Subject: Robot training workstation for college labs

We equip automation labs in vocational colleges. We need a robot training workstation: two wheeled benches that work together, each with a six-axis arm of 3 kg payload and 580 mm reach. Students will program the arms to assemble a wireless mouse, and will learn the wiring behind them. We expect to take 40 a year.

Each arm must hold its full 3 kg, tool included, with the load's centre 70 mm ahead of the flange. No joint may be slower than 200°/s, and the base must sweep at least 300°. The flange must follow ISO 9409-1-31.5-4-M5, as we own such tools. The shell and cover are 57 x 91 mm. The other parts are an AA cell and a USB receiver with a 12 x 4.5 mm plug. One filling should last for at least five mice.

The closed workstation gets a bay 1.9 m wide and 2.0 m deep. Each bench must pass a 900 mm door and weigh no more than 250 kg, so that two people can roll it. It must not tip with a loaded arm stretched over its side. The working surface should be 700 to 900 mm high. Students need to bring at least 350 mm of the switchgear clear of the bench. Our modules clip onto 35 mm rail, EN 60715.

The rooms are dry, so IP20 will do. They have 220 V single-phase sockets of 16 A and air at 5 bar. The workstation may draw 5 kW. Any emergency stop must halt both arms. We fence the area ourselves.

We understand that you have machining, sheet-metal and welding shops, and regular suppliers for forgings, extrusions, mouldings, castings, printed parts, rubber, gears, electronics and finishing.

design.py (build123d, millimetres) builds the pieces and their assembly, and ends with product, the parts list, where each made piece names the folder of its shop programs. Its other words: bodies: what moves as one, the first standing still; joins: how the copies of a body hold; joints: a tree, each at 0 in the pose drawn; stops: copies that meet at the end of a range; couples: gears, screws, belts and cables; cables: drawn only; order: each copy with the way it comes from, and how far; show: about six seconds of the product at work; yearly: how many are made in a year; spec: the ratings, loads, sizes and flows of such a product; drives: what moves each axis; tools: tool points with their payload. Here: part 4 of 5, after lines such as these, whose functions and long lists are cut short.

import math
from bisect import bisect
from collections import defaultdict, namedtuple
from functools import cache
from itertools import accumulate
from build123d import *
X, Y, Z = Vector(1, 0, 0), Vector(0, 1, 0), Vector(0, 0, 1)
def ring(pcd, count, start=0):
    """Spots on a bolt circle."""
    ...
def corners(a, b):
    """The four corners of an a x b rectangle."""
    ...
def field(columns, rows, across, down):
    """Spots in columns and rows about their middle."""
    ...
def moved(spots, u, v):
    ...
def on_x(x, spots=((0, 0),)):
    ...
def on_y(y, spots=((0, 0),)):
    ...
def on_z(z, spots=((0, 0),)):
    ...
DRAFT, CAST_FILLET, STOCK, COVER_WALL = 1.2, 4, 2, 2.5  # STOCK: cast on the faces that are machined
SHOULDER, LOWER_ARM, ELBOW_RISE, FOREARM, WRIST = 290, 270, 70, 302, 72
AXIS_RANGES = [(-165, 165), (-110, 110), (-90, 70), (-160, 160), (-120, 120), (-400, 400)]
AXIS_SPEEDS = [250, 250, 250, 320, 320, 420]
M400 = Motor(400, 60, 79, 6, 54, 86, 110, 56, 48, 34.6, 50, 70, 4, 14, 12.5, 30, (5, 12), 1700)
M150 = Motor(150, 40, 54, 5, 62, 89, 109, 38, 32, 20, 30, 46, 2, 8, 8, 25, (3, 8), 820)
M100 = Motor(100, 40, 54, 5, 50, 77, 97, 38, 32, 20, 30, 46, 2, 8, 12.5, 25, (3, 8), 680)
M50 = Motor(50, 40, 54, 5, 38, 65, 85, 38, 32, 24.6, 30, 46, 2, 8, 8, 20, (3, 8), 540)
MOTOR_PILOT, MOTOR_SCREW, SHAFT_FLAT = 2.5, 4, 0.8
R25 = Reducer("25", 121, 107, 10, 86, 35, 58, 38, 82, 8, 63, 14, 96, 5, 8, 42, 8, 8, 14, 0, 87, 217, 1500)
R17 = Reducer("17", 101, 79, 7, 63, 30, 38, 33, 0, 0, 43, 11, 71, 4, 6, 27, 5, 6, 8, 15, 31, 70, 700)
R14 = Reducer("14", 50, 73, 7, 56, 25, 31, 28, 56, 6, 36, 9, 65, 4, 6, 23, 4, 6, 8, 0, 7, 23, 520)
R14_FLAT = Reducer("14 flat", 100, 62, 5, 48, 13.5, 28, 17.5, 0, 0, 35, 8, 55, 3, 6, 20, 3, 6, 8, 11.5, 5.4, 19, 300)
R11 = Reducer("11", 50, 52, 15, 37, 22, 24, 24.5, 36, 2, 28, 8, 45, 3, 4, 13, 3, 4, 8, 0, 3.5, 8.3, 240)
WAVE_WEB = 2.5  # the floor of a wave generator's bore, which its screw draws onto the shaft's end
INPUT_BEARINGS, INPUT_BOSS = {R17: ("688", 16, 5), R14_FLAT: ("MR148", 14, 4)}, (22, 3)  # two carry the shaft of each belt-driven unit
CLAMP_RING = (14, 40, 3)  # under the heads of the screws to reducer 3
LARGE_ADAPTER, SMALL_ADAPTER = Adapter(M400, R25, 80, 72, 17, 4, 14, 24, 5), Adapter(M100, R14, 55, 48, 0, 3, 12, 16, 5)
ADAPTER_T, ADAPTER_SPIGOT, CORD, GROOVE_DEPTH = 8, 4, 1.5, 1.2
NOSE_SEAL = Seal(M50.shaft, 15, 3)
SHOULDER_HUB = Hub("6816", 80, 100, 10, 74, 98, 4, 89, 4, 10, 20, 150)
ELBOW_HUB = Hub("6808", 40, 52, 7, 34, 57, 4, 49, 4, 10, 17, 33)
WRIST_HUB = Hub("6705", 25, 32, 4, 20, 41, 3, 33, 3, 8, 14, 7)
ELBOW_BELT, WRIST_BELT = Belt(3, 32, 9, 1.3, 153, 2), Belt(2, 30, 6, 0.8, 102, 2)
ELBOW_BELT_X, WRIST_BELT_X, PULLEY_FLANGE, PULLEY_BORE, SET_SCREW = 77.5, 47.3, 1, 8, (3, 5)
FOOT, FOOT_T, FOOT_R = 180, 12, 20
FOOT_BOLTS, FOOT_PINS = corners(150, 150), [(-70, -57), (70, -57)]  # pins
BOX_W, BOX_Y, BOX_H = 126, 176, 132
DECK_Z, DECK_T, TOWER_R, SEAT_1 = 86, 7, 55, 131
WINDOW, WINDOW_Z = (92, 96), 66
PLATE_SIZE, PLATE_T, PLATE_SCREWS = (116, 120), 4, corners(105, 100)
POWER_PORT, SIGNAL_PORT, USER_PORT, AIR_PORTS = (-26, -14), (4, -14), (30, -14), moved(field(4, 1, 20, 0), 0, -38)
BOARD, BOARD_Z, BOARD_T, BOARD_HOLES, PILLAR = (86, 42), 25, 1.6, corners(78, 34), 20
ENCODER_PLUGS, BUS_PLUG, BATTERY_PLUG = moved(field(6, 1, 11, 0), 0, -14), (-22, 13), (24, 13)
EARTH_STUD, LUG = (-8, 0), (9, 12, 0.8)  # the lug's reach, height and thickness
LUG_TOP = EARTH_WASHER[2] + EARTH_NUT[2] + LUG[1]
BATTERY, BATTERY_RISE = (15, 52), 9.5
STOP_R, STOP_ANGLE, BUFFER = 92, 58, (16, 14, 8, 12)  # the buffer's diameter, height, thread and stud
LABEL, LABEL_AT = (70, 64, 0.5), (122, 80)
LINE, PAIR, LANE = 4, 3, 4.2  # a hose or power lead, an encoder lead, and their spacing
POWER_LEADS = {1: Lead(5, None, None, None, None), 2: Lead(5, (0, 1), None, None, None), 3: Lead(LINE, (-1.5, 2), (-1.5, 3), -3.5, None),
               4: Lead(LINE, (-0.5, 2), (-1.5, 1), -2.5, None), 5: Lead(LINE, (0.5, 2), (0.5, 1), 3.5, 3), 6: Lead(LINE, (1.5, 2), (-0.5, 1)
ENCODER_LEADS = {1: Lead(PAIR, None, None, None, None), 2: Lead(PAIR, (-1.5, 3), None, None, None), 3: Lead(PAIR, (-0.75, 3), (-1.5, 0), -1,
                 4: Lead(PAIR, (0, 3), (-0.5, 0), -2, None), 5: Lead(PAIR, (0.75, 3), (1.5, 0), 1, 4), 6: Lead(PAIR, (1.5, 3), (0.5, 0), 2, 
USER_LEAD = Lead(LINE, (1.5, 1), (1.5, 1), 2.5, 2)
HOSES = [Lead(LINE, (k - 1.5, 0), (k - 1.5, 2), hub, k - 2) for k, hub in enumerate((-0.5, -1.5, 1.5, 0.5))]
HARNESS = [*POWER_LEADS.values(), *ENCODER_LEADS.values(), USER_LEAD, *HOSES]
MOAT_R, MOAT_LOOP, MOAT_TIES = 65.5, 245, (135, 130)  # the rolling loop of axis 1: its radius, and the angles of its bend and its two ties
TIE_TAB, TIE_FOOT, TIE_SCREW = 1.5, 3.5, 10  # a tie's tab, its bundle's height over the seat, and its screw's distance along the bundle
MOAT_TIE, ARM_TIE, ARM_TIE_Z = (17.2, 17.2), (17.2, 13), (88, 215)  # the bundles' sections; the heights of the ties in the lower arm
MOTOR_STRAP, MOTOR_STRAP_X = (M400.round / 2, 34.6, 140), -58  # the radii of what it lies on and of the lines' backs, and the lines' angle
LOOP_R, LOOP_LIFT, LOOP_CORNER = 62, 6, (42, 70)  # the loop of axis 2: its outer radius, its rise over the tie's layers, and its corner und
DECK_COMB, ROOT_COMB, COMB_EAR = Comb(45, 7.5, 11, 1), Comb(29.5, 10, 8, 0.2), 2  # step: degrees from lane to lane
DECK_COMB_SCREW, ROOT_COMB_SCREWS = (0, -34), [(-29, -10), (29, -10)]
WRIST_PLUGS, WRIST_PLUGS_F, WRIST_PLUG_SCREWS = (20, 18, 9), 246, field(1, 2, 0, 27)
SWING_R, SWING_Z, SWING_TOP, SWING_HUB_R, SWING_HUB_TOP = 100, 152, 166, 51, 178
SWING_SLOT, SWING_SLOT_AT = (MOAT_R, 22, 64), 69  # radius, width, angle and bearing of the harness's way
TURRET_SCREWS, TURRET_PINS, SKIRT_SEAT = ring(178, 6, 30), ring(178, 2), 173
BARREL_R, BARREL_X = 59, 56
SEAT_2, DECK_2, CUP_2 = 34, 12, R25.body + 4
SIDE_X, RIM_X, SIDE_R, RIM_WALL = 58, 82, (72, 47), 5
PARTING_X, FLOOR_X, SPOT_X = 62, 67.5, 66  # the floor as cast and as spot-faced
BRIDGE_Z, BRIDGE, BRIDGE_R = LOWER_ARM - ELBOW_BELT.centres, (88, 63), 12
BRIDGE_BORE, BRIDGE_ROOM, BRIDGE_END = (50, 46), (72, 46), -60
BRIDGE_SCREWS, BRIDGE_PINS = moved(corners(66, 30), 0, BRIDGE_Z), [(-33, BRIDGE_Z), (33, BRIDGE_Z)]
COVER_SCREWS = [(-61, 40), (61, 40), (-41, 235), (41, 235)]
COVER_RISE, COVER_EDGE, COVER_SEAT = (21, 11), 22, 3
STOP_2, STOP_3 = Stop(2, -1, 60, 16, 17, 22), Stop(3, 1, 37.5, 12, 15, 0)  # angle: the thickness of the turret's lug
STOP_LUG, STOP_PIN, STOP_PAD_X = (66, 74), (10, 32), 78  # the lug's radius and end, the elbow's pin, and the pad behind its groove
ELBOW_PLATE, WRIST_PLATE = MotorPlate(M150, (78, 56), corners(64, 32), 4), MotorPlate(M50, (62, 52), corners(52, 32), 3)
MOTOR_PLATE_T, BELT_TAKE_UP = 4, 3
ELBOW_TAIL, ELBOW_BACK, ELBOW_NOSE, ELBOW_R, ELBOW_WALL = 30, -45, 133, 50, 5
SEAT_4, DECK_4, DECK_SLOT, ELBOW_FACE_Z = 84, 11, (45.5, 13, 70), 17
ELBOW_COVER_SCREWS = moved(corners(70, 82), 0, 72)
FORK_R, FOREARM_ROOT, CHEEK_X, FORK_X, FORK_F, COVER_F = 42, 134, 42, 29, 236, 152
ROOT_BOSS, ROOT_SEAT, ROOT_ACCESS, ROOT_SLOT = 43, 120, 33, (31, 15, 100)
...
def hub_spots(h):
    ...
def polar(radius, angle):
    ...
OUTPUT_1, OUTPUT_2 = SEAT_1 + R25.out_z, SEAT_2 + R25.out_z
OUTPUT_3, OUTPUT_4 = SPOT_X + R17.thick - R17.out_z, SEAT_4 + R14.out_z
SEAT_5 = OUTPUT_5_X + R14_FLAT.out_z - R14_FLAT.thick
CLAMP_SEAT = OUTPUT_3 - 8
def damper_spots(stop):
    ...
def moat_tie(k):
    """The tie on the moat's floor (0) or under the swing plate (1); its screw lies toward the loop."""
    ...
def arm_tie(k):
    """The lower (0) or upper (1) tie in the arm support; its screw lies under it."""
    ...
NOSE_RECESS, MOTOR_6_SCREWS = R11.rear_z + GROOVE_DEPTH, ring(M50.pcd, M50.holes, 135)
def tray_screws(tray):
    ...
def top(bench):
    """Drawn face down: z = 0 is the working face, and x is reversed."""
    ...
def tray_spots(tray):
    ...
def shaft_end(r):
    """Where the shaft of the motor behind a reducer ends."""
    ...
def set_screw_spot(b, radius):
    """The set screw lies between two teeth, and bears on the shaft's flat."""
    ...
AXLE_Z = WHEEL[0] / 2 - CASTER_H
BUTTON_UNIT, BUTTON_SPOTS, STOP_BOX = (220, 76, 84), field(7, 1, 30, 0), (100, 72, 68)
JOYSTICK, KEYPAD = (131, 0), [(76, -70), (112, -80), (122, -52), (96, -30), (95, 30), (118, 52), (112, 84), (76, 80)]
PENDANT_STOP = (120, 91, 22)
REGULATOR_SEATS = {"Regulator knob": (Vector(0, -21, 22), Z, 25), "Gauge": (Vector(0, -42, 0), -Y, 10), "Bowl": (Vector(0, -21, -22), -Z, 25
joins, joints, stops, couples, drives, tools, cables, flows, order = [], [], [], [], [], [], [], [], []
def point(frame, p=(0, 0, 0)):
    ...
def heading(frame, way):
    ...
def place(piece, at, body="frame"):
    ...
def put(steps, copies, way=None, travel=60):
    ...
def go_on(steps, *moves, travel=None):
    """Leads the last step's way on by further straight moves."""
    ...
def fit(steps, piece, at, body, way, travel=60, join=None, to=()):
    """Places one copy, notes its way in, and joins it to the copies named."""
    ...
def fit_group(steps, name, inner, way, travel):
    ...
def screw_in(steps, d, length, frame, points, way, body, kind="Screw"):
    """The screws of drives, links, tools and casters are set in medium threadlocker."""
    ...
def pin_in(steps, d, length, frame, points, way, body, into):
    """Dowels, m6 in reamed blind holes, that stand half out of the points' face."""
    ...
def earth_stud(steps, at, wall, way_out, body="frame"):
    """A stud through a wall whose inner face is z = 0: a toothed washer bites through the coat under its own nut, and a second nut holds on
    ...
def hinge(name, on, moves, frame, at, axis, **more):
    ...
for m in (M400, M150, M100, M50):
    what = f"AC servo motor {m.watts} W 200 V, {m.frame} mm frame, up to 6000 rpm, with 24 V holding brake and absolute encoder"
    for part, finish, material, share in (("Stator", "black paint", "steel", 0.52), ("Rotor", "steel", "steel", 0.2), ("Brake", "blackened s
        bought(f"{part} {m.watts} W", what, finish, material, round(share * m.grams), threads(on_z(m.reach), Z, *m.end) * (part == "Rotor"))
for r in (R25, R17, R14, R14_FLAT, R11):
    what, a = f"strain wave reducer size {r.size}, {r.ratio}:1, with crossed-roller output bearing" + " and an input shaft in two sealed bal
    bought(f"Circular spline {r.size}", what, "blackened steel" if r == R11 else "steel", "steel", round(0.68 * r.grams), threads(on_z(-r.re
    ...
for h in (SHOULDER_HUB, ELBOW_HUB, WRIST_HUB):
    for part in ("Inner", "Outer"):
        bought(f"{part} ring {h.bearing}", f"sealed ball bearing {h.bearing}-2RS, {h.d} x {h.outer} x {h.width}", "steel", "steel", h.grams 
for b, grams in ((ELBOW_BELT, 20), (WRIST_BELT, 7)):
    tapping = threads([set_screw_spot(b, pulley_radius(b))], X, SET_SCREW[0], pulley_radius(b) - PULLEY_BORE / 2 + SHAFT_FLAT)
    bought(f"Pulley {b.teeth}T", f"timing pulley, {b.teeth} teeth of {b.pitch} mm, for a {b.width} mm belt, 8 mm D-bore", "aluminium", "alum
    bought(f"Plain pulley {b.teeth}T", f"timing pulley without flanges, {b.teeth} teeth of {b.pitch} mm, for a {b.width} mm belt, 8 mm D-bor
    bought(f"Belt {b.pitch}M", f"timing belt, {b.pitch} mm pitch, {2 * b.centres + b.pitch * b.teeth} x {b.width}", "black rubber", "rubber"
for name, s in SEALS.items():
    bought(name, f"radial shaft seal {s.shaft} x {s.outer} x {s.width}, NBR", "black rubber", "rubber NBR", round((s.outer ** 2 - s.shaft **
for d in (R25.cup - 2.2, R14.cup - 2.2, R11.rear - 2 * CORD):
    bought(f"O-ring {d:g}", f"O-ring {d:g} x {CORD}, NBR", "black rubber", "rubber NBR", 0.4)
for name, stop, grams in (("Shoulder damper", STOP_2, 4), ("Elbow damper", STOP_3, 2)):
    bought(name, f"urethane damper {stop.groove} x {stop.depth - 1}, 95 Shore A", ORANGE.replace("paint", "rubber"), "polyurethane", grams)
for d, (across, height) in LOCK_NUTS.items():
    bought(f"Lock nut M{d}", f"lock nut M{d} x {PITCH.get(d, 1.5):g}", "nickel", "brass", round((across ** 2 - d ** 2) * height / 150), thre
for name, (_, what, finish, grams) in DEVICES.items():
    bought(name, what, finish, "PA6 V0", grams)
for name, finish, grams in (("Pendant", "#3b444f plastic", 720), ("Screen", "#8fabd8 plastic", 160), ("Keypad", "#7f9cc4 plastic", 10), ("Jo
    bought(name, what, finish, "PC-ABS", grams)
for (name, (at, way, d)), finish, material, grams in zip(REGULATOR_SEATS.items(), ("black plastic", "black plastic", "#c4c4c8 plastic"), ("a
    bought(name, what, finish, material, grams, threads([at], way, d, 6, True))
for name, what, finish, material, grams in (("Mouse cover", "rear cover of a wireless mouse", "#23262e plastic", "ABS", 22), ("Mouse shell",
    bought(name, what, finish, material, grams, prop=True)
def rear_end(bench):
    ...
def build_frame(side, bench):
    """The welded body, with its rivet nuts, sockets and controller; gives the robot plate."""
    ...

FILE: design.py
def build_casters(name, bench, trails):
    for k, ((x, y), trail) in enumerate(zip(moved(corners(2 * CASTER_AT[0], BENCH_D - 2 * CASTER_AT[1]), 0, BENCH_D / 2), trails), 1):
        pad, fork, wheel = bench * Pos(x, y, CASTER_H), f"{name} fork {k}", f"{name} wheel {k}"
        swivel = pad * Rot(0, 0, trail)
        axle = swivel * facing((CASTER_TRAIL, 0, AXLE_Z), Y)
        put(order, [place("Caster plate", pad), place("Caster fork", swivel, fork), place("Wheel centre", axle, wheel), place("Tyre", axle, wheel)], -Z, 30)
        for u, v in CASTER_BOLTS:
            screw_in(order, 8, 12, pad, on_z(-4, [(u, v)]), -Z, "frame", "Button screw")
            go_on(order, Vector(u, v) * 3, travel=12.3)
        hinge(f"{name} swivel {k}", "frame", fork, pad, (0, 0, -14), Z)
        hinge(f"{name} roll {k}", fork, wheel, axle, (0, 0, 0), Z)


def build_doors(name, end, where, height):
    """A pair of doors in the end of a bench: each is hooked onto its upper pin, swung in, and held by a bolt through the sill."""
    middle, head = SILL_Z + DOOR_GAP + height / 2, SILL_Z + DOOR_GAP + height
    steps, spots, t = [], moved(MAGNET_SPOTS, 0, middle), DOOR_POST[2]
    fit(steps, f"{where} door post", end * facing((0, DOOR_POST_Y, middle), Y, X), "frame", Y)
    magnets = put(steps, [place("Magnet", end * facing(p, -Y)) for p in on_y(DOOR_POST_Y, spots)], heading(end, -Y), 20)
    screw_in(steps, 4, 8, end, on_y(DOOR_POST_Y + t, spots), Y, "frame", "Button screw")
    fit_group(order, f"{name} {where.lower()} door post", steps, heading(end, -Y), 80)
    for z, way in ((SILL_Z + t, Z), (head + DOOR_GAP - t, -Z)):
        screw_in(order, 4, 12, end, on_z(z, DOOR_POST_SCREWS), way, "frame", "Button screw")
        go_on(order, heading(end, X * 60), heading(end, -Y * 100))
    for s, piece, magnet in ((1, f"{where} latch door", magnets[1]), (-1, f"{where} door", magnets[0])):
        body, steps, more = f"{name} {piece.lower()}", [], {}
        fit(order, "Pivot pin", end * facing((s * HINGE_X, HINGE_Y, head + DOOR_GAP), -Z), "frame", -Z, 20)
        leaf = fit(steps, piece, end * facing((s * (DOOR_GAP + DOOR_W) / 2, 0, middle), Y, X * s), body, Y)
        if s > 0:
            face, turning = end * facing((DOOR_GAP / 2 + LATCH_IN, 0, middle), -Y, X), f"{name} {where.lower()} latch"
            spindle = face * Pos(*LATCH_SPINDLE)
            latch = put(steps, [place("Latch body", face, body), place("Latch handle", spindle, turning)], heading(face, Z), 40)
            screw_in(steps, 4, 6, face, on_z(-SKIN_T, LATCH_SCREWS), -Z, body, "Button screw")
            more = {"after": {hinge(turning, body, turning, spindle, (0, 0, 0), Z, holds_by=latch): 90}}
            fit_group(order, body, steps, -Z, 12)
        else:
            put(order, [leaf], -Z, 12)
        go_on(order, heading(end, -Y * 80))
        order[-1]["turn"] = {"at": point(end, (0, HINGE_Y, head - SKIN_T / 2)), "axis": heading(end, -X), "angle": 6}
        fit(order, "Thrust washer", end * Pos(s * HINGE_X, HINGE_Y, SILL_Z), "frame", heading(end, -Y), 40)
        fit(order, "Pivot bolt", end * facing((s * HINGE_X, HINGE_Y, CASTER_H - RIVET_NUT[2]), -Z), "frame", -Z, TUBE + 20)
        if s > 0:
            way_round = heading(end, -X * 150), heading(end, -Y * 150)
            fit(order, "Latch cam", spindle, turning, heading(end, Y), 40)
            go_on(order, *way_round)
            screw_in(order, 4, 6, spindle, on_z(-CAM_Y - 3), -Z, turning, "Button screw")
            go_on(order, *way_round, travel=40)
        hinge(body + " swing", "frame", body, end, (s * HINGE_X, HINGE_Y, middle), Z * s, range=[0, DOOR_SWING], holds_by="hand", **more)
        stops.append({"joint": body + " swing", "at": 0, "between": [leaf, magnet]})


def build_drawer(name, bench, rows):
    body, steps, face = f"{name} drawer", [], bench * Pos(0, 0, PANEL_Z)
    for s in (-1, 1):
        wall = bench * facing((s * (OPENING / 2 - BAY_T), 0, SLIDE_Z), -Z * s, -X * s)
        channel, runner = put(order, [place("Slide channel", wall), place("Slide runner", wall, body)], -X * s, 40)
        screw_in(order, 4, 12, wall, on_x(1.2, [(y, 0) for y in SLIDE_FIXING]), X, "frame", "Button screw")
        go_on(order, -Y * PARTITION_Y, travel=40)
    drawer = fit(steps, "Drawer", bench * Pos(0, DRAWER[1] / 2, DRAWER_Z), body, Z)
    nuts = put(steps, [place("Flush nut", bench * facing(p, -Y), body) for p in on_y(0, FRONT_SCREWS)], -Y, 20)
    joins.extend([nut, drawer, "crimp"] for nut in nuts)
    moving_end = bench * Pos(CHAIN_X, DRAWER[1], CHAIN_Z)
    fit(steps, "Chain end", moving_end, body, Y, 20)
    screw_in(steps, 4, 8, moving_end, on_y(-DRAWER_T, CHAIN_END_SCREWS), -Y, body, "Button screw")
    earth_stud(steps, bench * facing((DRAWER_STUD[0], DRAWER[1] - DRAWER_T, DRAWER_STUD[1]), -Y, X), DRAWER_T, Z * 60, body)
    put(steps, [place("Spacer", bench * Pos(x, y + PANEL_Y, DRAWER_Z + DRAWER_T), body) for x, y in PANEL_BOLTS], Z, 100)
    fit(steps, "Electrical panel", bench * facing((0, PANEL_Y, PANEL_Z), -Z, -X), body, Z, 100)
    screw_in(steps, 4.2, 22, bench, on_z(DRAWER_Z, moved(PANEL_BOLTS, 0, PANEL_Y)), -Z, body, "Tapping screw")
    rails = put(steps, [place("DIN rail", face * Pos(0, y), body) for y in RAIL_ROWS], Z, 90)
    put(steps, [place("Duct", face * Pos(0, y), body) for y in DUCT_ROWS], Z, 90)
    screw_in(steps, 4.2, 9.5, face, [Vector(x, y, z) for z, row in ((1, RAIL_ROWS), (1.5, DUCT_ROWS)) for y in row for x in ROW_SCREWS], Z, body, "Tapping screw")
    for rail, y, row in zip(rails, RAIL_ROWS, rows):
        for piece, x in row:
            fit(steps, piece, face * Pos(x, y), body, Z, 110, "clamp", [rail])
    fit_group(order, body, steps, -Y, DRAWER[1] + 20)
    for s in (-1, 1):
        screw_in(order, 4, 8, bench, on_x(s * (DRAWER[0] / 2 - DRAWER_T), [(y, SLIDE_Z) for y in DRAWER_FIXING]), -X * s, body, "Button screw")
        go_on(order, Z * 134, -Y * PARTITION_Y, travel=10)
    joints.append({"name": body + " slide", "type": "slide", "on": "frame", "moves": body, "at": point(bench, (0, DRAWER[1] / 2, SLIDE_Z)), "axis": [0, -1, 0], "range": [0, SLIDE_TRAVEL], "holds_by": [runner, channel]})
    stops.extend({"joint": body + " slide", "at": at, "between": [runner, channel]} for at in (0, SLIDE_TRAVEL))


def build_drawer_front(name, bench):
    """It is built aside and screwed on after the drawer, whose screws to the slides go in over its low edge.
    The right one carries the button unit and the stop box."""
    body, steps, face = f"{name} drawer", [], bench * facing((0, -DRAWER_T, FRONT_Z), -Y, X)
    sheet = fit(steps, f"{name.capitalize()} drawer front", face, body, -Y)
    grip = face * Pos(0, HANDLE_Z - FRONT_Z)
    fit(steps, "Handle", grip, body, -Y, 20)
    screw_in(steps, 4, 8, grip, on_z(-DRAWER_T, field(2, 1, HANDLE_CENTRES, 0)), -Z, body, "Button screw")
    if name == "right":
        seat = face * Pos(0, FRONT_RAIL_Z - FRONT_Z)
        nuts = put(steps, [place("Flush nut", seat * Pos(x, 0), body) for x in ROW_SCREWS], -Y, 20)
        joins.extend([nut, sheet, "crimp"] for nut in nuts)
        for spot in FRONT_WIRES:
            fit(steps, "Wire grommet", seat * Pos(*spot), body, -Y, 20, "snap", [sheet])
        rail = fit(steps, "DIN rail", seat, body, -Y, 40)
        screw_in(steps, 4, 8, seat, on_z(1, [(x, 0) for x in ROW_SCREWS]), Z, body, "Button screw")
        for piece, x in FRONT_ROW:
            at = seat * Pos(x, 0)
            unit = [place(piece, at, body)]
            if piece == "Stop box":
                unit.append(place("Stop button", at * Pos(0, 0, DIN_RAIL[1] + STOP_BOX[2]), body))
            else:
                unit += [place(part, at * Pos(*spot, DIN_RAIL[1] + BUTTON_UNIT[2]), body) for part, spot in zip(["Lamp"] * 3 + ["Button"] * 3 + ["Unit stop"], BUTTON_SPOTS)]
            put(steps, unit, -Y, 110)
            joins.append([unit[0], rail, "clamp"])
    fit_group(order, f"{body} front", steps, -Y, 60)
    screw_in(order, 4, 8, bench, on_y(-DRAWER_T, FRONT_SCREWS), -Y, body, "Button screw")


def pendant_frame(bench, k):
    lean = math.radians(PENDANT_LEAN)
    heel = Vector(CRADLE_AT[k][0] + PENDANT_SHIFT, CRADLE_AT[k][1] + PENDANT_HEEL[0], TOP_Z + PENDANT_HEEL[1])
    return bench * facing(heel - Vector(0, math.sin(lean), math.cos(lean)) * PENDANT_OUTLINE[0][1], (0, -math.cos(lean), math.sin(lean)), X)


def build_top(k, bench):
    """Trays, pendant, air units and pedestal."""
    on_top = lambda x, y: bench * Pos(x, y, TOP_Z)
    loads = {"Cover tray": "Mouse cover", "Shell tray": "Mouse shell", "Cell tray": "Cell", "Receiver tray": "Receiver"}
    for piece, (tray, x, y) in TRAYS[k].items():
        plate = fit(order, piece, on_top(x, y), "frame", Z, 30)
        screw_in(order, 4, 16, on_top(x, y), on_z(5, tray_screws(tray)), Z, "frame")
        if piece in loads:
            parts = put(order, [place(loads[piece], on_top(x, y) * Pos(*spot, tray.size[2] - tray.pocket[2])) for spot in tray_spots(tray)], Z, 40)
            joins.extend([part, plate, "rests"] for part in parts)
    cradle = fit(order, "Cradle", on_top(*CRADLE_AT[k]), "frame", Z, 30)
    screw_in(order, 4, 12, on_top(*CRADLE_AT[k]), on_z(CRADLE_T, CRADLE_SCREWS), Z, "frame", "Button screw")
    at = pendant_frame(bench, k)
    unit = [place(piece, at) for piece in ("Pendant", "Screen", "Keypad")]
    unit += [place("Joystick", at * Pos(*JOYSTICK, PENDANT_T - 18)), place("Pendant stop", at * facing(PENDANT_STOP, Y))]
    put(order, unit, Z, 150)
    joins.extend([unit[0], under, "rests"] for under in (cradle, f"{('Left', 'Right')[k]} top-1"))
    bracket, steps = on_top(*BRACKET_AT), []
    fit(steps, "Regulator bracket", bracket, "frame", Z)
    regulator = bracket * Pos(REGULATOR_AT[0], 0, REGULATOR_AT[1])
    fit(steps, "Regulator", regulator, "frame", -Y, 30)
    for piece, (_, way, _) in REGULATOR_SEATS.items():
        fit(steps, piece, regulator, "frame", way, 15)
    screw_in(steps, 4, 12, regulator, on_y(BRACKET[2], REGULATOR_SCREWS), Y, "frame")
    fit_group(order, f"regulator {k + 1}", steps, Z, 30)
    screw_in(order, 4, 16, bracket, on_z(BRACKET[2], BRACKET_SCREWS), Z, "frame", "Button screw")
    fit(order, "Valve block", on_top(*VALVES_AT), "frame", Z, 30)
    screw_in(order, 4, 25, on_top(*VALVES_AT), on_z(12, VALVE_SCREWS), Z, "frame")
    if k:
        stand, steps = on_top(*PEDESTAL_AT), []
        body = fit(steps, "Pedestal", stand, "frame", Z)
        side = fit(steps, "Pedestal side", stand * facing((PEDESTAL[0] / 2 - PEDESTAL_T, 0, PEDESTAL_T), X, Y), "frame", X, 20, "weld", [body])
        fit(steps, "Pedestal lid", stand * facing((0, 0, PEDESTAL[2] + PEDESTAL_T), -Z, -X), "frame", Z, 170, "weld", [body, side])
        fit_group(order, "pedestal", steps, Z, 30)
        screw_in(order, 4, 12, stand, on_z(PEDESTAL_T, PEDESTAL_SCREWS), Z, "frame", "Button screw")

# ---------------------------------------------------------------- arms
class Arm:
    """One arm: the frames of its links, and the steps that build it from the base out."""

    def __init__(self, name, bench):
        self.name, self.foot, self.steps = name, bench * Pos(0, ARM_Y, ARM_Z), []
        self.shoulder = self.foot * Pos(0, 0, SHOULDER)
        self.elbow = self.shoulder * Pos(0, 0, LOWER_ARM)
        self.fore = self.elbow * Pos(0, 0, ELBOW_RISE)
        self.wrist = self.fore * Pos(0, -FOREARM, 0)
        self.tool = self.wrist * Pos(0, -WRIST, 0)
        self.links = ["frame", *(f"{name} {link}" for link in ("turret", "lower arm", "elbow", "forearm", "wrist", "tool"))]
        axes = [(self.foot * Pos(0, 0, OUTPUT_1), Z), (self.shoulder, X), (self.elbow, X), (self.fore * Pos(0, -OUTPUT_4, 0), -Y), (self.wrist, X), (self.tool * Pos(0, FLANGE_T, 0), -Y)]
        for k, (frame, axis) in enumerate(axes):
            hinge(self.axis(k + 1), self.links[k], self.links[k + 1], frame, (0, 0, 0), axis, range=list(AXIS_RANGES[k]))
        self.axes = [axis for _, axis in axes]

    def axis(self, k):
        return f"{self.name} axis {k}"

    def motor(self, steps, k, m, at, r, way):
        """Motor k with its rotor on a hinge of its own; gives its brake."""
        link, spinning = self.links[k - 1], f"{self.name} rotor {k}"
        parts = [place(f"{part} {m.watts} W", at, spinning if part == "Rotor" else link) for part in ("Stator", "Rotor", "Brake", "Encoder")]
        put(steps, parts, way, m.reach + 10)
        joints.append({"name": spinning, "type": "hinge", "on": link, "moves": spinning, "at": point(at, (0, 0, -4)), "axis": list(self.axes[k - 1])})
        drives.append({"joint": self.axis(k), "by": parts[:2], "rated": r.rated, "peak": r.peak, "speed": AXIS_SPEEDS[k - 1], "brake": True})
        screw_in(steps, MOTOR_SCREW, 10 if r.shaft else 12, at, on_z(-m.flange, motor_spots(m)), -Z, link)
        return parts[2]

    def reducer(self, steps, k, r, at, spinning, way, motor=None, turn=0):
        """Reducer k. Where a motor drives it directly, the wave generator is screwed onto the shaft first, and the rest is pushed over it."""
        link, output, unit = self.links[k - 1], self.links[k], []
        wave = place(f"Wave generator {r.size}", at * Rot(0, 0, turn), spinning)
        if motor:
            put(steps, [wave], way, 40)
            screw_in(steps, *motor.end, at, on_z(shaft_end(r) + WAVE_WEB), Z, spinning)
        else:
            unit = [wave, *(place(f"Input bearing {INPUT_BEARINGS[r][0]}", at * Pos(0, 0, z), body) for z, body in ((-INPUT_BOSS[1], link), (r.out_z - r.hub, output)))]
        case, cup = place(f"Circular spline {r.size}", at, link), place(f"Flexspline {r.size}", at, output)
        put(steps, [case, cup, *unit], way, 60)
        couples.append({"follows": spinning, "drive": self.axis(k), "ratio": -r.ratio, "between": [wave, cup], "unit": True})

    def in_line_drive(self, k, a, at, screw, turn=0):
        """Adapter, seals, motor and reducer, built aside and put in motor first; gives the motor's brake."""
        r, link, steps, out = a.reducer, self.links[k - 1], [], heading(at, Z)
        face = at * Pos(0, 0, -r.rear_z - ADAPTER_T) * Rot(0, 0, turn)
        disc = fit(steps, "Large adapter" if a == LARGE_ADAPTER else "Small adapter", face, link, out)
        fit(steps, f"Shaft seal {a.motor.shaft}", face * Pos(0, 0, ADAPTER_T + ADAPTER_SPIGOT - a.seal_w), link, out, 15, "press", [disc])
        fit(steps, f"O-ring {r.cup - 2.2:g}", face * Pos(0, 0, ADAPTER_T + 1.8), link, out, 15)
        brake = self.motor(steps, k, a.motor, face, r, heading(at, -Z))
        self.reducer(steps, k, r, at, f"{self.name} rotor {k}", out, a.motor, turn)
        screw_in(steps, a.screw, a.length, face, on_z(0, adapter_spots(a)), -Z, link)
        steps[-1]["travel"] += a.motor.length
        fit_group(self.steps, f"{self.name} drive {k}", steps, out, 200)
        screw_in(self.steps, r.screw, screw, at, on_z(r.thick, flange_spots(r)), Z, link)
        return brake

    def belt_reducer(self, k, r, at, screw):
        self.reducer(self.steps, k, r, at, spinning := f"{self.name} input {k}", X)
        hinge(spinning, self.links[k - 1], spinning, at, (0, 0, INPUT_BEARINGS[r][2] / 2 - INPUT_BOSS[1]), -Z)
        screw_in(self.steps, r.screw, screw, at, on_z(0, flange_spots(r)), -Z, self.links[k - 1])

    def pulley(self, kind, b, at, body):
        wheel = fit(self.steps, f"{kind} {b.teeth}T", at, body, X, 30)
        top = set_screw_spot(b, PULLEY_BORE / 2 - SHAFT_FLAT + SET_SCREW[1])
        fit(self.steps, "Set screw", at * facing(top, X), body, heading(at, X), 15)
        go_on(self.steps, X * 40)
        return wheel

    def belt_drive(self, k, r, p, piece, at, b, belt_x, toward):
        """A motor on its slotted plate, two pulleys and their belt; toward: from the motor to the reducer."""
        link, steps = self.links[k - 1], []
        fit(steps, piece, at, link, X)
        self.motor(steps, k, p.motor, at, r, -X)
        fit_group(self.steps, f"{self.name} motor {k}", steps, X, 130)
        screw_in(self.steps, p.screw, 10, at, on_z(MOTOR_PLATE_T, p.slots), Z, link)
        plane = Pos(belt_x - at.position.X + self.foot.position.X, 0, 0) * at
        driving = self.pulley("Pulley", b, plane, f"{self.name} rotor {k}")
        driven = self.pulley("Plain pulley", b, facing(plane.position + toward * b.centres, X, Y), f"{self.name} input {k}")
        belt = place(f"Belt {b.pitch}M", facing(plane.position, X, toward), link)
        self.steps.append({"put": [belt], "in_place": "wound"})  # with the motor slid in, it is hooked over that pulley, slid onto the plain one, and tensioned
        couples.append({"follows": f"{self.name} rotor {k}", "drive": f"{self.name} input {k}", "between": [driving, driven], "belt": belt})

    def bearing(self, steps, h, frame, x, housing, inner, outer):
        at = frame * facing((x, 0, 0), X)
        rings = put(steps, [place(f"Inner ring {h.bearing}", at, inner), place(f"Outer ring {h.bearing}", at, outer)], -X, h.width + 30)
        joins.append([rings[1], housing, "glue"])

    def hub(self, piece, h, frame, x, link):
        at = frame * facing((x, 0, 0), -X, Y)
        sleeve = fit(self.steps, piece, at, link, -X, 50)
        screw_in(self.steps, h.screw, h.length, at, on_z(h.thick, hub_spots(h)), Z, link)
        if h == WRIST_HUB:
            fit(self.steps, "Cable bush", at * Pos(0, 0, h.thick), link, -X, 40, "snap", [sleeve])

    def tie(self, steps, piece, at, link):
        fit(steps, piece, at, link, heading(at, Z), 70)
        screw_in(steps, 3, 6, at, on_z(TIE_TAB, [(0, TIE_SCREW)]), Z, link, "Button screw")

    def strap(self, piece, at, link, core):
        self.steps.append({"put": [copy := place(piece, at, link)], "in_place": "tied"})
        joins.append([copy, core, "tie"])

    def dampers(self, steps, piece, stop, frame, side, casting):
        """One in each end of a stop's groove in the right (1) or left side of the lower arm."""
        for spot in damper_spots(stop):
            fit(steps, piece, frame * facing(spot + X * side * (SIDE_X + stop.depth), -X * side), self.links[2], -X * side, 25, "glue", [casting])

    def build_base(self):
        foot, steps = self.foot, []
        base = fit(self.steps, "Base", foot, "frame", Z)
        lean, (y, z) = math.tan(math.radians(DRAFT)), LABEL_AT
        fit(self.steps, "Rating plate", foot * facing((z * lean - BOX_W / 2, y, z), (-1, 0, lean), -Y), "frame", -X, 20, "glue", [base])
        fit(self.steps, "Buffer", foot * Pos(on_z(BOX_H - 1, polar(STOP_R, STOP_ANGLE))[0]), "frame", Z, 30)
        self.tie(self.steps, "Base tie", foot * moat_tie(0), "frame")
        self.in_line_drive(1, LARGE_ADAPTER, foot * Pos(0, 0, SEAT_1), 20)
        self.rear = rear = foot * facing((0, BOX_Y, WINDOW_Z), Y, -X)
        sheet = fit(steps, "Connector plate", rear, "frame", Y)
        for piece, spots, d in (("Power connector", [POWER_PORT], 25), ("Encoder connector", [SIGNAL_PORT], 16), ("Signal connector", [USER_PORT], 16), ("Air union", AIR_PORTS, 12)):
            put(steps, [place(piece, rear * Pos(p)) for p in on_z(PLATE_T, spots)], Y, 25)
            put(steps, [place(f"Lock nut M{d}", rear * facing(p, -Z)) for p in on_z(0, spots)], -Y, 15)
        earth_stud(steps, rear * facing((*EARTH_STUD, 0), -Z, -Y), PLATE_T, -Y * 10)
        spots = moved(BOARD_HOLES, 0, BOARD_Z)
        seat = rear * facing((0, BOARD_Z, 0), -Z, X)
        clip = fit(steps, "Battery clip", seat, "frame", -Y, 20, "glue", [sheet])
        fit(steps, "Battery", seat, "frame", -Y, 20, "snap", [clip])
        put(steps, [place("Pillar", rear * Pos(p)) for p in on_z(-PILLAR, spots)], -Y, 30)
        screw_in(steps, 3, 10, rear, on_z(PLATE_T, spots), Z, "frame", "Button screw")
        fit(steps, "Encoder board", rear * facing((0, BOARD_Z, -PILLAR), -Z, -X), "frame", -Y, 30)
        screw_in(steps, 3, 6, rear, on_z(-PILLAR - BOARD_T, spots), -Z, "frame", "Button screw")
        fit_group(self.steps, f"{self.name} connector plate", steps, Y, 60)
        screw_in(self.steps, 4, 12, rear, on_z(PLATE_T, PLATE_SCREWS), Z, "frame", "Button screw")

    def build_shoulder(self):
        foot, (_, turret, lower, *_), steps = self.foot, self.links, []
        plate = fit(steps, "Swing plate", foot, turret, Z)
        fit(steps, "Buffer", foot * facing(on_z(SWING_Z, polar(STOP_R, STOP_ANGLE + 180))[0], -Z), turret, -Z, 20)
        self.tie(steps, "Base tie", foot * moat_tie(1), turret)
        pin_in(steps, 6, 12, foot, on_z(SWING_TOP, TURRET_PINS), Z, turret, plate)
        fit_group(self.steps, f"{self.name} swing plate", steps, Z, 50)
        screw_in(self.steps, R25.out_screw, 20, foot, on_z(SWING_HUB_TOP, output_spots(R25)), Z, turret)
        housing = fit(self.steps, "Turret", foot, turret, Z, 40)
        screw_in(self.steps, 5, 16, foot, on_z(SKIRT_SEAT, TURRET_SCREWS), Z, turret)
        brake = self.in_line_drive(2, LARGE_ADAPTER, self.shoulder * facing((SEAT_2, 0, 0), X, Y), 20, 90)
        self.strap("Motor strap", self.shoulder * facing((MOTOR_STRAP_X, 0, 0), X, *on_x(0, polar(1, -120))), turret, brake)
        self.bearing(self.steps, SHOULDER_HUB, self.shoulder, -BARREL_X, housing, lower, turret)
        self.lower_arm = fit(steps := [], "Lower arm", self.shoulder, lower, X)
        self.dampers(steps, "Shoulder damper", STOP_2, self.shoulder, 1, self.lower_arm)
        fit_group(self.steps, f"{self.name} lower arm", steps, X, 160)
        screw_in(self.steps, R25.out_screw, 20, self.shoulder, on_x(RIM_X, output_spots(R25)), X, lower)

    def build_elbow(self):
        shoulder, (_, _, lower, elbow, *_) = self.shoulder, self.links
        self.belt_reducer(3, R17, self.elbow * facing((SPOT_X + R17.thick, 0, 0), -X, Y), 14)
        housing = fit(self.steps, "Elbow housing", self.elbow, elbow, -X, 60)
        fit(self.steps, "Clamp ring", self.elbow * facing((CLAMP_SEAT, 0, 0), -X, Y), elbow, -X, 110)
        screw_in(self.steps, R17.out_screw, 20, self.elbow, on_x(CLAMP_SEAT - CLAMP_RING[2], output_spots(R17)), -X, elbow)
        self.bearing(self.steps, ELBOW_HUB, self.elbow, -BARREL_X, housing, lower, elbow)
        pin_in(self.steps, *STOP_PIN, self.elbow, on_x(-BARREL_X, [(0, STOP_3.radius)]), -X, elbow, housing)
        pin_in(self.steps, 6, 12, shoulder, on_x(BRIDGE_END, BRIDGE_PINS), -X, lower, self.lower_arm)
        support = fit(steps := [], "Arm support", shoulder, lower, -X)
        self.dampers(steps, "Elbow damper", STOP_3, self.elbow, -1, support)
        self.tie(steps, "Base tie", shoulder * arm_tie(0), lower)
        self.tie(steps, "Arm tie", shoulder * arm_tie(1), lower)
        fit_group(self.steps, f"{self.name} arm support", steps, -X, 60)
        screw_in(self.steps, 5, 16, shoulder, on_x(-SPOT_X, BRIDGE_SCREWS), -X, lower)
        self.hub("Shoulder hub", SHOULDER_HUB, shoulder, -SPOT_X, lower)
        self.hub("Elbow hub", ELBOW_HUB, self.elbow, -SPOT_X, lower)
        self.belt_drive(3, R17, ELBOW_PLATE, "Elbow motor plate", shoulder * facing((SPOT_X, 0, BRIDGE_Z), X, Y), ELBOW_BELT, ELBOW_BELT_X, Z)
        deck = self.fore * facing((0, DECK_4 - SEAT_4, 0), Y, -X)
        fit(self.steps, "Deck comb", deck, elbow, Y, 16)
        go_on(self.steps, Z * 35, Y * 150)
        screw_in(self.steps, 3, 10, deck, on_z(COMB_EAR, [DECK_COMB_SCREW]), Z, elbow, "Button screw")
        self.in_line_drive(4, SMALL_ADAPTER, self.fore * facing((0, -SEAT_4, 0), -Y, X), 16)

    def build_wrist(self, straight_plug):
        fore, wrist, (*_, forearm, tilt, tool), steps = self.fore, self.wrist, self.links, []
        fork, root = fit(steps, "Forearm", fore, forearm, -Y), fore * facing((0, -FOREARM_ROOT, 0), Y, -X)
        fit(steps, "Root comb", root, forearm, Y, 40)
        screw_in(steps, 3, 6, root, on_z(COMB_EAR, ROOT_COMB_SCREWS), Z, forearm, "Button screw")
        fit_group(self.steps, f"{self.name} forearm", steps, -Y, 50)
        screw_in(self.steps, R14.out_screw, 14, fore, on_y(-ROOT_SEAT, output_spots(R14)), -Y, forearm)
        fit(self.steps, "Cap plug", fore * facing((0, -FORK_F, 0), -Y), forearm, -Y, 130, "snap", [fork])
        put(self.steps, [place("Wrist union", fore * Pos(p), forearm) for p in on_z(USER_PAD, USER_AIR)], Z, 20)
        socket = fore * Pos(*USER_SOCKET, USER_PAD)
        parts = (("Signal connector", 0), ("Plug boot", 34)) if straight_plug else (("Wrist socket", 0), ("Angled hood", 12))
        put(self.steps, [place(piece, socket * Pos(0, 0, z), forearm) for piece, z in parts], Z, 30)
        body = fit(steps := [], "Tilt body", wrist, tilt, Z)
        self.bearing(steps, WRIST_HUB, wrist, -TILT[0] / 2 - TILT_BOSS[1], body, forearm, tilt)
        fit(steps, "Tilt cap", wrist, tilt, Y, 20)
        screw_in(steps, 3, 10, wrist, on_y(TILT_BACK + COVER_SEAT, TILT_CAP_SCREWS), Y, tilt)
        fit_group(self.steps, f"{self.name} tilt body", steps, -Y, 130)
        self.belt_reducer(5, R14_FLAT, wrist * facing((SEAT_5 + R14_FLAT.thick, 0, 0), -X, Y), 12)
        screw_in(self.steps, 3, 10, wrist, on_x(TILT_POCKET / 2, output_spots(R14_FLAT)), -X, tilt, "Button screw")
        self.hub("Wrist hub", WRIST_HUB, wrist, -CHEEK_X, forearm)
        steps, front = [], wrist * facing((0, -TILT_FRONT, 0), -Y, X)
        nose = fit(steps, "Wrist nose", wrist, tilt, Y)
        fit(steps, "Nose seal", front * Pos(0, 0, -NOSE_RECESS - NOSE_SEAL.width), tilt, -Y, 15, "press", [nose])
        fit(steps, f"O-ring {R11.rear - 2 * CORD:g}", front * Pos(0, 0, GROOVE_DEPTH / 2 - NOSE_RECESS), tilt, -Y, 15)
        self.motor(steps, 6, M50, wrist * facing((0, -MOTOR_6_F, 0), -Y, Z), R11, Y)  # its leads are drawn out through the hub as it slides in
        self.reducer(steps, 6, R11, front, f"{self.name} rotor 6", -Y, M50, 90)
        screw_in(steps, R11.screw, 20, front, on_z(R11.thick, flange_spots(R11)), Z, tilt)
        fit_group(self.steps, f"{self.name} drive 6", steps, -Y, 120)
        screw_in(self.steps, 3, 14, front, on_z(0, NOSE_SCREWS), Z, tilt)
        face = self.tool * facing((0, 0, 0), -Y, X)
        self.flange = fit(self.steps, "Tool flange", face, tool, -Y, 30)
        screw_in(self.steps, R11.out_screw, 8, face, on_z(-FLANGE_RECESS[1], output_spots(R11)), Z, tool)
        self.belt_drive(5, R14_FLAT, WRIST_PLATE, "Wrist motor plate", fore * facing((MOTOR_5_X, -MOTOR_5_F, 0), X, -Z), WRIST_BELT, WRIST_BELT_X, -Y)
        holder = fore * facing((-CHEEK_X, -WRIST_PLUGS_F, 0), -X, Y)
        fit(self.steps, "Wrist plugs", holder, forearm, -X, 30)
        screw_in(self.steps, 3, 6, holder, on_z(2, WRIST_PLUG_SCREWS), Z, forearm, "Button screw")
        tools.append({"on": self.flange, "at": point(face), "payload_kg": 3})

    def close_covers(self):
        _, _, lower, elbow, forearm, *_ = self.links
        for s in (1, -1):
            rim = self.shoulder * facing((s * RIM_X, 0, 0), Z, X * s)
            fit(self.steps, "Arm cover", rim, lower, X * s, 40)
            screw_in(self.steps, 4, 12, rim, on_x(COVER_SEAT, COVER_SCREWS), X, lower)
            cheek = self.fore * facing((0, 0, 0), Z * s, X * s)
            fit(self.steps, "Forearm cover", cheek, forearm, X * s, 40)
            screw_in(self.steps, 3, 8, cheek, on_x(CHEEK_X + COVER_SEAT, FOREARM_COVER_SCREWS), X, forearm)
        fit(self.steps, "Elbow cover", self.elbow, elbow, Y, 40)
        screw_in(self.steps, 4, 12, self.elbow, on_y(COVER_SEAT + 1 - ELBOW_BACK, ELBOW_COVER_SCREWS), Y, elbow)

    def mount(self, plate):
        """The finished arm goes onto the bench's dowels, and is bolted down."""
        pin_in(order, 6, 12, self.foot, on_z(0, FOOT_PINS), Z, "frame", plate)
        fit_group(order, f"{self.name} arm", self.steps, Z, 60)
        for seat in on_z(FOOT_T - 1, FOOT_BOLTS):
            fit(order, "Washer M10", self.foot * Pos(seat), "frame", Z, 40)
            screw_in(order, 10, 25, self.foot, [seat + Z * 2], Z, "frame")

    def build_tool(self, shell_tool):
        """The left tool grips covers and sucks up cells; the right one sucks up shells and grips receivers."""
        frame, tool, steps, top = self.tool, self.links[-1], [], BEAM[1] / 2
        face = frame * facing((0, 0, 0), -Y, X)
        disc = fit(steps, "Tool disc", face, tool, Y)
        pin_in(steps, 5, 12, face, on_z(0, [FLANGE_PIN]), -Z, tool, disc)  # the flange's own hole stays open for other tools
        fit(steps, "Short beam" if shell_tool else "Long beam", frame, tool, -Y, 20)
        screw_in(steps, 4, 16, face, on_z(3, BEAM_SCREWS), -Z, tool)
        fit_group(self.steps, f"{self.name} tool beam", steps, -Y, 30)
        screw_in(self.steps, 5, 16, face, on_z(TOOL_DISC[1], FLANGE_HOLES), Z, tool)
        self.strap("Tool strap", frame * facing((0, -TOOL_DISC[1] / 2, 0), Y, -X), tool, disc)
        f, reach = SHELL_TOOL if shell_tool else COVER_TOOL
        hand, steps = frame * Pos(0, -reach, -top), []
        jaws = {s: (hand * Rot(0, 0, 90 - 90 * s), f"{self.name} jaw {k}") for k, s in ((1, 1), (2, -1))}
        case, *sliders = put(steps, [place("Gripper", hand, tool), *(place("Jaw", at, body) for at, body in jaws.values())])
        put(steps, [place("Air fitting", hand * facing(p, Y), tool) for p in on_y(GRIPPER[1] / 2, GRIPPER_PORTS)], Y, 20)
        fit(steps, "Large cup" if shell_tool else "Small cup", hand * facing((0, 0, -GRIPPER[2]), -Z, -X), tool, -Z, 20)
        fit_group(self.steps, f"{self.name} gripper", steps, -Z, 30)
        screw_in(self.steps, 4, 20, hand, on_z(BEAM[1], GRIPPER_HOLES), Z, tool)
        for (s, (_, body)), slider in zip(jaws.items(), sliders):
            seat = Vector(s * JAW_X, 0, JAW_Z)
            at = facing(seat - Z * (s * SHORT_FINGER[0] / 2), Z * s, X * s) if shell_tool else facing(seat, X * s, Y * s)
            fit(self.steps, "Short finger" if shell_tool else "Long finger", hand * at, body, -Y if shell_tool else X * s, 40)
            screw_in(self.steps, 4, 12, hand, [seat + X * (s * FINGER_T) + (Y if shell_tool else Z) * v for _, v in FINGER_HOLES], X * s, body, "Button screw")
            joints.append({"name": body, "type": "slide", "on": tool, "moves": body, "at": point(hand, seat), "axis": [-s, 0, 0], "range": [0, JAW_STROKE]})
            stops.extend({"joint": body, "at": end, "between": [slider, case]} for end in (0, JAW_STROKE))
            drives.append({"joint": body, "by": [case, slider], "rated": 45, "peak": 56, "speed": 100, "brake": False})
        if shell_tool:
            post, steps = frame * Pos(0, -f, top), []
            flows.append({"of": "air", "bar": 5, "in": point(post, Vector(ANGLED_SOCKET) + (2, 0, POST[2])), "out": point(post, (0, 1 - POST[1] / 2, AIR_WAY_Z)), "bore": 2.2})
            fit(steps, "Ejector post", post, tool, Z)
            fit(steps, "Ejector", post * facing((0, -POST[1] / 2, EJECTOR_Z), -Y, X), tool, -Y, 20)
            screw_in(steps, 4, 20, post, on_y(POST[1] / 2, moved(EJECTOR_HOLES, 0, EJECTOR_Z)), Y, tool)
            fit(steps, "Angled fitting", post * Pos(0, 0, POST[2]), tool, Z, 20)
            fit_group(self.steps, f"{self.name} ejector", steps, Z, 30)
        else:
            fit(self.steps, "Ejector block", frame * Pos(0, -f, top), tool, Z, 30)
        screw_in(self.steps, 4, 20, frame, on_z(-top, moved(BEAM_HOLES, 0, -f)), -Z, tool)


SLAVE_ROWS = [[("Terminal module", -218), ("Terminal module", -139)], [("Power supply", -200), ("Output fuses", -144), ("Relay module", 168)], [("Breaker", -220), ("Fuse holder", -185), ("Safety relay", -110), ("Terminal strip", 150)]]
MASTER_ROWS = [[("Terminal module", -226), ("Terminal module", -147), ("Safety relay", -42), ("Terminal strip", 215)], [("Power supply", -232), ("Output fuses", -176)], [("Breaker", -220), ("Fuse holder", -185), ("PLC", -60), ("Relay module", 150)]]
CASTER_TRAILS = [(65, 175, 80, 150), (205, 175, 150, 150)]
arms, benches = [], [Pos(side * (BENCH_W + BENCH_GAP) / 2, 0, 0) for side in (-1, 1)]
for k, (name, rows) in enumerate((("left", SLAVE_ROWS), ("right", MASTER_ROWS))):
    bench = benches[k]
    robot_plate = build_frame(2 * k - 1, bench)
    build_drawer(name, bench, rows)
    build_drawer_front(name, bench)
    build_doors(name, bench, "Front", FRONT_DOOR_H)
    build_doors(name, rear_end(bench), "Rear", REAR_DOOR_H)
    build_casters(name, bench, CASTER_TRAILS[k])
    arms.append(arm := Arm(name, bench))
    arm.build_base()
    arm.build_shoulder()
    arm.build_elbow()
    arm.build_wrist(straight_plug=not k)
    arm.close_covers()
    arm.build_tool(shell_tool=bool(k))
    arm.mount(robot_plate)
    build_top(k, bench)


# ================================================================ cables and hoses
# Supply of each bench: 220 V 16 A in flex of 3 x 2.5 mm2, from the mains inlet through the leakage breaker to the controller (14 A)
#   and, through a 2 A fuse, the power supply.
#   Controller: six servo drivers (200 V, 8.5 A peak for axes 1 and 2, 4 A for axis 3, 2.7 A for the others) and six brake outputs (24 V 0.3 A),
#   through the motor cable and the power connector, then one power lead to each motor: phases and earth of 0.5 mm2 for axes 1 and 2
#   and of 0.25 mm2 for the others, and the brake's pair.
#   Encoders: each has a screened lead and a twisted pair of its own, which the encoder board passes straight on, through the encoder
#   cable, to that axis's driver. The board makes their 5 V 1 A from the controller's 24 V, and the battery keeps their turn counts.
#   Power supply, 24 V 6 A: through a 4 A fuse to the terminal strip, for PLC, button unit, safety relay and relay module (the three
#   valves, 0.1 A each); through a 1 A fuse to the terminal modules and, by the user cable, the tool's switches.
#   Signals: the controller's I/O cable and the user cable end on the terminal modules, which drive the relay module. The master's PLC is
#   wired to the button unit, the terminal modules, the relay module and the safety relay; its bus goes to its own controller,
#   and by the terminal strips and the link cable to the slave's.
#   Stop buttons: the pendant's two break contacts run by its own cable to the controller, which only leads them through, and on by the
#   stop cable to the bench's safety relay; the master's stop box and button unit run straight to its relay. By other cores of the stop cable
#   the relay opens the controller's two motor contactors, and the brakes fall in. The link cable joins both safety relays, so any stop halts both arms.
#   Earth: from the mains inlet to a stud of its own in the floor; from a second stud to the drawer's terminal strip, and on to the power
#   supply and the drawer's stud; by the motor cable to the stud behind the arm's connectors; a core of each power lead earths its motor and link.
# Air, 5 bar: the compressor's hose plugs into the regulator. One valve opens and shuts the gripper, one feeds the ejector,
#   whose vacuum goes to the cup; the third valve and the arm's fourth hose are spare.
EARTH = "green and yellow rubber"


def lay(d, finish, *runs, radius=None):
    """A cable past the corners of runs, each (body, frame, corners) and perhaps a radius of its own; every corner is as round as its legs allow."""
    spots = [(body, (frame * Pos(Vector(p))).position) for body, frame, run, *_ in runs for p in run]
    limits = [own[0] if own else radius or 12 * d for _, _, run, *own in runs for _ in run]
    legs = [b - a for (_, a), (_, b) in zip(spots, spots[1:])]
    turns = [0, *(math.tan(math.radians(a.get_angle(b) / 2)) for a, b in zip(legs, legs[1:])), 0]
    through = [(*spots[0], legs[0])]
    for k, (body, at) in enumerate(spots[1:-1], 1):
        r = min(limits[k], *(legs[j].length / (turns[j] + turns[j + 1]) for j in (k - 1, k) if turns[j] + turns[j + 1]))
        through += [(body, at + legs[j].normalized() * way * r * turns[k], legs[j]) for j, way in ((k - 1, -1), (k, 1))]
    through.append((*spots[-1], legs[-1]))
    kept = [p for p, after in zip(through, through[1:]) if (after[1] - p[1]).length > 1.5] + through[-1:]
    cables.append({"d": d, "finish": finish, "through": [[body, [round(v, 2) for v in at], [round(v, 3) for v in way.normalized()]] for body, at, way in kept]})


def round_z(r, angle, z):
    return (*polar(r, angle)[0], z)


def round_y(r, angle, f):
    """A point about axis 4, so many degrees from below."""
    return r * math.sin(math.radians(angle)), -f, -r * math.cos(math.radians(angle))


def on_plate(spot, y, shift=(0, 0)):
    return shift[0] - spot[0], y, WINDOW_Z + spot[1] + shift[1]


def along_circle(r, start, end):
    """The corners, as (radius, angle), of a line that follows a circle."""
    count = math.ceil(abs(end - start) / 32)
    step = (end - start) / count
    return [(r / math.cos(math.radians(step / 2)), start + step * (k + 0.5)) for k in range(count)]


def past_axis_1(arm, start, lead):
    """From the connector plate through the base's tie, round the moat in a rolling loop, through the swing plate's tie, and up its slot."""
    column, layer = lead.moat
    r, lift = MOAT_R + LANE * column, TIE_FOOT + 0.2 + LANE * (layer + 0.5)
    low, high, straight = DECK_Z + DECK_T + lift, SWING_Z - lift, MOAT_LOOP - 22
    out = SWING_SLOT_AT + 29 - 4.2 * sorted(other.moat[::-1] for other in HARNESS if other.moat).index((layer, column))
    lower = along_circle(r, 90, MOAT_TIES[0]) + along_circle(r, MOAT_TIES[0], straight) + [(r, MOAT_LOOP)]
    upper = along_circle(r, straight, MOAT_TIES[1]) + along_circle(r, MOAT_TIES[1], out + 12)
    return [("frame", arm.foot, [start, (start[0], 132, start[2]), (32, r + 6, low)], 24),
            ("frame", arm.foot, [*(round_z(*p, low) for p in lower), round_z(r, MOAT_LOOP, high)], r),
            (arm.links[1], arm.foot, [round_z(*p, high) for p in upper], r),
            (arm.links[1], arm.foot, [round_z(r, out, high), round_z(r, out, 212.5 - r / 2), round_z(36, out, 195)], 3.1 * lead.d)]


def past_axis_2(arm, lead):
    """Up the neck, and along the brake of motor 2 under its strap, clear of the turning hub; the encoder leads lie on the others."""
    thin = lead.d < LINE
    y, z = polar(MOTOR_STRAP[1] - PAIR / 2 - 0.1 if thin else MOTOR_STRAP[0] + LANE / 2, 8 * lead.hub - 90)[0]
    x = -42.5 - 1.5 * thin
    return [(arm.links[1], arm.shoulder, [(x + 17, y, z - 30), (x, y, z), (in_arm(lead)[0] - LOOP_LIFT, y, z)], 14)]


def in_arm(lead):
    """A line's place in the ties of the lower arm, as (x, y)."""
    column, layer = lead.arm
    return -FLOOR_X - TIE_FOOT - 0.2 - LANE * (layer + 0.5), LANE * column


def up_the_arm(arm, lead):
    """In a wide loop round the encoder of motor 2, which axis 2 draws in at the ends of its range, and through the lower tie.
    Each line keeps its layer of the tie, and only the lines of one layer lie inside each other."""
    side, lane, x = math.copysign(1, lead.hub), abs(lead.hub), in_arm(lead)[0] - LOOP_LIFT
    inset = LANE * sum(other.arm[1] == lead.arm[1] and 0 < other.hub / lead.hub < 1 for other in HARNESS if other.hub)
    loop = [(x, *polar(r, side * turn - 90)[0]) for r, turn in along_circle(LOOP_R - inset, 10 + 5 * lane, 105)]
    y, z = (size - inset for size in LOOP_CORNER)
    return [(arm.links[2], arm.shoulder, [*loop, (x, side * y, z)], LOOP_R), (arm.links[2], arm.shoulder, [(*in_arm(lead), z), (*in_arm(lead), ARM_TIE_Z[0] + 4)], 16)]


def past_axis_3(arm, lead):
    """Through the upper tie and into the elbow hub, in which the lines twist."""
    layer = lead.arm[1]
    return [(arm.links[2], arm.shoulder, [(*in_arm(lead), ARM_TIE_Z[1]), (*in_arm(lead), LOWER_ARM + LANE * (layer - 1))], 9.6 + LANE * layer)]


def at_root(lead, f):
    return round_y(ROOT_COMB.radius, ROOT_COMB.step * lead.comb, f)

def past_axis_4(arm, lead):
    """Through the deck's comb, up one side of the reducer and back in a rolling loop, and through the comb in the forearm's root."""
    side, k, (column, layer) = math.copysign(1, lead.comb), 4 - abs(lead.comb), lead.arm
    start, end, bend = DECK_COMB.step * lead.comb, ROOT_COMB.step * lead.comb, side * (152 + 6 * k)
    x, _, z = round_y(DECK_COMB.radius, start, 0)
    going, coming, near, far = 46 - 4 * k, 25.6 + 4 * k, SEAT_4 + 13.4, FOREARM_ROOT - 12.4
    out = [*along_circle(going, start + side * 26, bend - side * 24), (going + k, bend)]
    back = [(coming, bend), *along_circle(coming, bend - side * 28, end + side * 34)]
    return [(arm.links[3], arm.fore, [(x - 4, LANE * column, LANE * (layer - 1) - ELBOW_RISE), (x, -46, z), round_y(DECK_COMB.radius, start, near)], 12.2),
            (arm.links[3], arm.fore, [round_y(*p, near) for p in out], going),
            (arm.links[4], arm.fore, [round_y(*p, far) for p in back], coming),
            (arm.links[4], arm.fore, [at_root(lead, far), at_root(lead, 149)], 12.2)]


def past_axis_5(arm, lead, side):
    """From the wrist plugs in a loop over (1) or under the hub, in through the bush, and back along the groove to the outlet of motor 6."""
    x, z, r = -CHEEK_X - WRIST_PLUGS[2] / 2, side * LANE / 2, 3.05 * lead.d
    start, groove = FOREARM - WRIST_PLUGS_F - WRIST_PLUGS[0] / 2, -M50.frame / 2 - 2.4
    loop = [(x, start, z), (x, start - 10, z), (x + 2, 14, z + side * 24), (x + 2, -3.5 - 2 * r, z + side * 24.2), (x - 4.5, -3.5 - 2 * r, z), (x - 4.5, -3, z)]
    return [(arm.links[4], arm.wrist, loop, r), (arm.links[5], arm.wrist, [(groove, -3, z), (groove, M50.brake + 4 - MOTOR_6_F, z)], r)]


def wire_arm(arm):
    _, turret, lower, elbow, forearm, *_ = arm.links
    inside, face = BOX_Y - 6, BOX_Y - PILLAR - BOARD_T
    on_board = lambda spot: on_plate((-spot[0], BOARD_Z + spot[1]), face)
    trunk = lambda start, lead: past_axis_1(arm, start, lead) + past_axis_2(arm, lead) + up_the_arm(arm, lead)
    to_forearm = lambda start, lead: trunk(start, lead) + past_axis_3(arm, lead) + past_axis_4(arm, lead)
    pins, plugs = [on_plate(POWER_PORT, inside, shift) for shift in ring(12, 6, -90)], [on_board(spot) for spot in ENCODER_PLUGS]
    for leads, starts, finish, side in ((POWER_LEADS, pins, "black rubber", 1), (ENCODER_LEADS, plugs, "green rubber", -1)):
        start, u = dict(zip(leads, starts)), side * 2.4  # the two leads enter each motor's outlet side by side
        line = lambda k, *runs: lay(leads[k].d, finish, *runs)
        line(1, ("frame", arm.foot, [start[1], (start[1][0], 120, start[1][2]), (u, 70, 16), (u, M400.outlet, 16)]))
        beside, strapped = -M400.frame / 2 - leads[2].d / 2 - 0.2, leads[2].d / 2 + 0.2 - MOTOR_STRAP[1]
        line(2, *past_axis_1(arm, start[2], leads[2]), (turret, arm.shoulder, [(-24 + u, beside, -58), (-24 + u, beside, u), (-50, strapped, u), (SEAT_2 - R25.rear_z - ADAPTER_T - M400.brake - 4, strapped, u)], 16))
        outlet = BRIDGE_Z + M150.outlet - 2
        aside = [(-86, -15, 112), (-86, -15, outlet), (-58, -u, outlet)] if side > 0 else [(*in_arm(leads[3]), outlet), (-56, -u, outlet)]
        line(3, *trunk(start[3], leads[3]), (lower, arm.shoulder, [*aside, (SPOT_X + 3 - M150.length, -u, outlet)], 13))
        outlet, (column, layer) = ELBOW_RISE + M100.outlet - 2, leads[4].arm
        line(4, *trunk(start[4], leads[4]), *past_axis_3(arm, leads[4]), (elbow, arm.elbow, [(-30, LANE * column, LANE * (layer - 1)), (u - 20, 32, 48), (u, 54, outlet), (u, 24, outlet)], 20))
        f = MOTOR_5_F - M50.outlet + 2.2
        line(5, *to_forearm(start[5], leads[5]), (forearm, arm.fore, [(16 - u, -f, u - 14), (-6, -f, u), (MOTOR_5_X - M50.brake - 4, -f, u)], 13))
        x, z, rear = -CHEEK_X - WRIST_PLUGS[2] / 2, side * LANE / 2, WRIST_PLUGS_F - WRIST_PLUGS[0] / 2
        line(6, *to_forearm(start[6], leads[6]), (forearm, arm.fore, [(u - 27, -178, -24), (x + u - 2.4, -198, -22.5), (x + u - 2.4, 12.4 - rear, -22.5), (x, 12.4 - rear, z), (x, -rear, z)], 12.2))
        line(6, *past_axis_5(arm, leads[6], side))
    x, y = USER_SOCKET
    lay(LINE, "grey rubber", *to_forearm(on_plate(USER_PORT, inside), USER_LEAD), (forearm, arm.fore, [(0, -171, -14), (0, -171, 25), (4, y + 8, 25), (x - 2, y, USER_PAD - 11.5)], 13))
    for lead, port, (x, y) in zip(HOSES, AIR_PORTS, USER_AIR):
        lay(LINE, "blue plastic", *to_forearm(on_plate(port, inside + 2), lead), (forearm, arm.fore, [(x, y, -18), (x, y, USER_PAD - 4)], 13))
    x, _, z = on_board(BUS_PLUG)
    lay(5, "grey rubber", ("frame", arm.foot, [(x, face, z), (x, face - 23, z), on_plate(SIGNAL_PORT, face - 23), on_plate(SIGNAL_PORT, inside)]))
    for pole, colour in ((-1, "red"), (1, "black")):
        x, _, z = on_board((BATTERY_PLUG[0] + pole, BATTERY_PLUG[1]))
        low = WINDOW_Z + BOARD_Z + 3 * pole
        lay(1.5, f"{colour} rubber", ("frame", arm.foot, [(x, face, z), (x, face - 15 + pole, z), (48, face - 15 + pole, low), (48, BOX_Y - BATTERY_RISE - 2, low), (BATTERY[1] / 2, BOX_Y - BATTERY_RISE, low)]))
    lug = (EARTH_STUD[0], EARTH_STUD[1] - LUG[0])
    lay(2.5, EARTH, ("frame", arm.foot, [on_plate(lug, BOX_Y - LUG_TOP), on_plate(lug, BOX_Y - 30), on_plate(POWER_PORT, BOX_Y - 30), on_plate(POWER_PORT, inside)]))


def wire_tool(arm, shell_tool):
    """Three hoses from the forearm to the tool's strap, with a service loop on the forearm's far side, and the switches' lead with a loop of its own.
    With a tool on, the program keeps axis 6 within a half turn and axis 5 within 115 degrees, and within 95 upward where the shell tool's
    ejector faces the plug's hood; the bare arm has its full ranges."""
    *_, forearm, _, tool = arm.links
    f, reach = SHELL_TOOL if shell_tool else COVER_TOOL
    over, under = [(-14, -204, 66), (-22, -322, 62)], [(-46, 12, 28), (-35, 0, -12)]
    lay(12 if shell_tool else 18, "black rubber", (forearm, arm.fore, over), (tool, arm.tool, under), radius=56)
    port, z = GRIPPER[1] / 2 + 14 - reach, GRIPPER_PORTS[0][1] - BEAM[1] / 2
    for k, (x, y) in enumerate(USER_AIR[:3]):
        shift, (side, level) = LANE * (k - 1), polar(TOOL_STRAP[0] + LANE / 2, 190 - 10 * k)[0]
        bight = [(x, y, USER_PAD + 4), (x, y, 72 - shift), (66, y + 20 - shift, 72 - shift), (66, y + 22 - shift, shift), (66, y - 14 + shift, shift), (66, y - 10 + shift, 66), (-12, y - 10 + shift, 68)]
        if k < 2:
            u = GRIPPER_PORTS[k][0]
            ends = [(side, -20, level), (-38, -21, -50 - 5 * k), (u, -20, -50 - 5 * k), (u, -20, z)] if shell_tool else [(side, -16, level), (-22, -35, z - 1), (u, -58, z)]
            ends.append((u, port, z))
        else:
            mouth = Vector(ANGLED_SOCKET) + (0, -f, BEAM[1] / 2 + POST[2])
            ends = [(side, -20, level), mouth - X * 14, mouth] if shell_tool else [(side, -16, level), (-18, -28, 26), (0, -40, 30), (0, 16 - f, 30)]
        wrapped = [Vector(p) + X * shift for p in over], [(under[0][0] + shift, *under[0][1:]), (side, 12, level)]
        lay(LINE, "black plastic", (forearm, arm.fore, bight, 20), (forearm, arm.fore, wrapped[0]), (tool, arm.tool, wrapped[1] + ends, 13))
    start = (-14, -f - 18, EJECTOR_Z + 6) if shell_tool else (-13, -f, 30)
    barb = -BEAM[1] / 2 - GRIPPER[2] - CUP_STEM / 2
    lay(LINE, "black plastic", (tool, arm.tool, [start, (-38, *start[1:]), (-38, 42 - reach, barb), (0, 42 - reach, barb), (0, CUP_BARB - reach, barb)]))
    switch, (x, y) = (0, GRIPPER[1] / 2 - reach, -30), USER_SOCKET
    if shell_tool:
        loop = [(-30, 0, -44), (-62, 4, -116), (-40, -4, -146), (18, -20, -128), (14, -26, -70), (0, -30, -30), switch]
        lay(3.5, "#b9b6b0 rubber", (forearm, arm.fore, [(x, y - 48, USER_PAD + 25), (x, y - 70, USER_PAD + 25), (-22, -326, 60)]), (tool, arm.tool, under[:1] + loop))
    else:
        loop = [(x, y, USER_PAD + 82), (x, y, 156), (-36, y - 6, 156), (-36, y - 6, 100), (-16, y - 24, 68), over[1]]
        lay(3.5, "#b9b6b0 rubber", (forearm, arm.fore, loop), (tool, arm.tool, [under[0], (-32, -8, -26), (0, -56, -30), switch]))
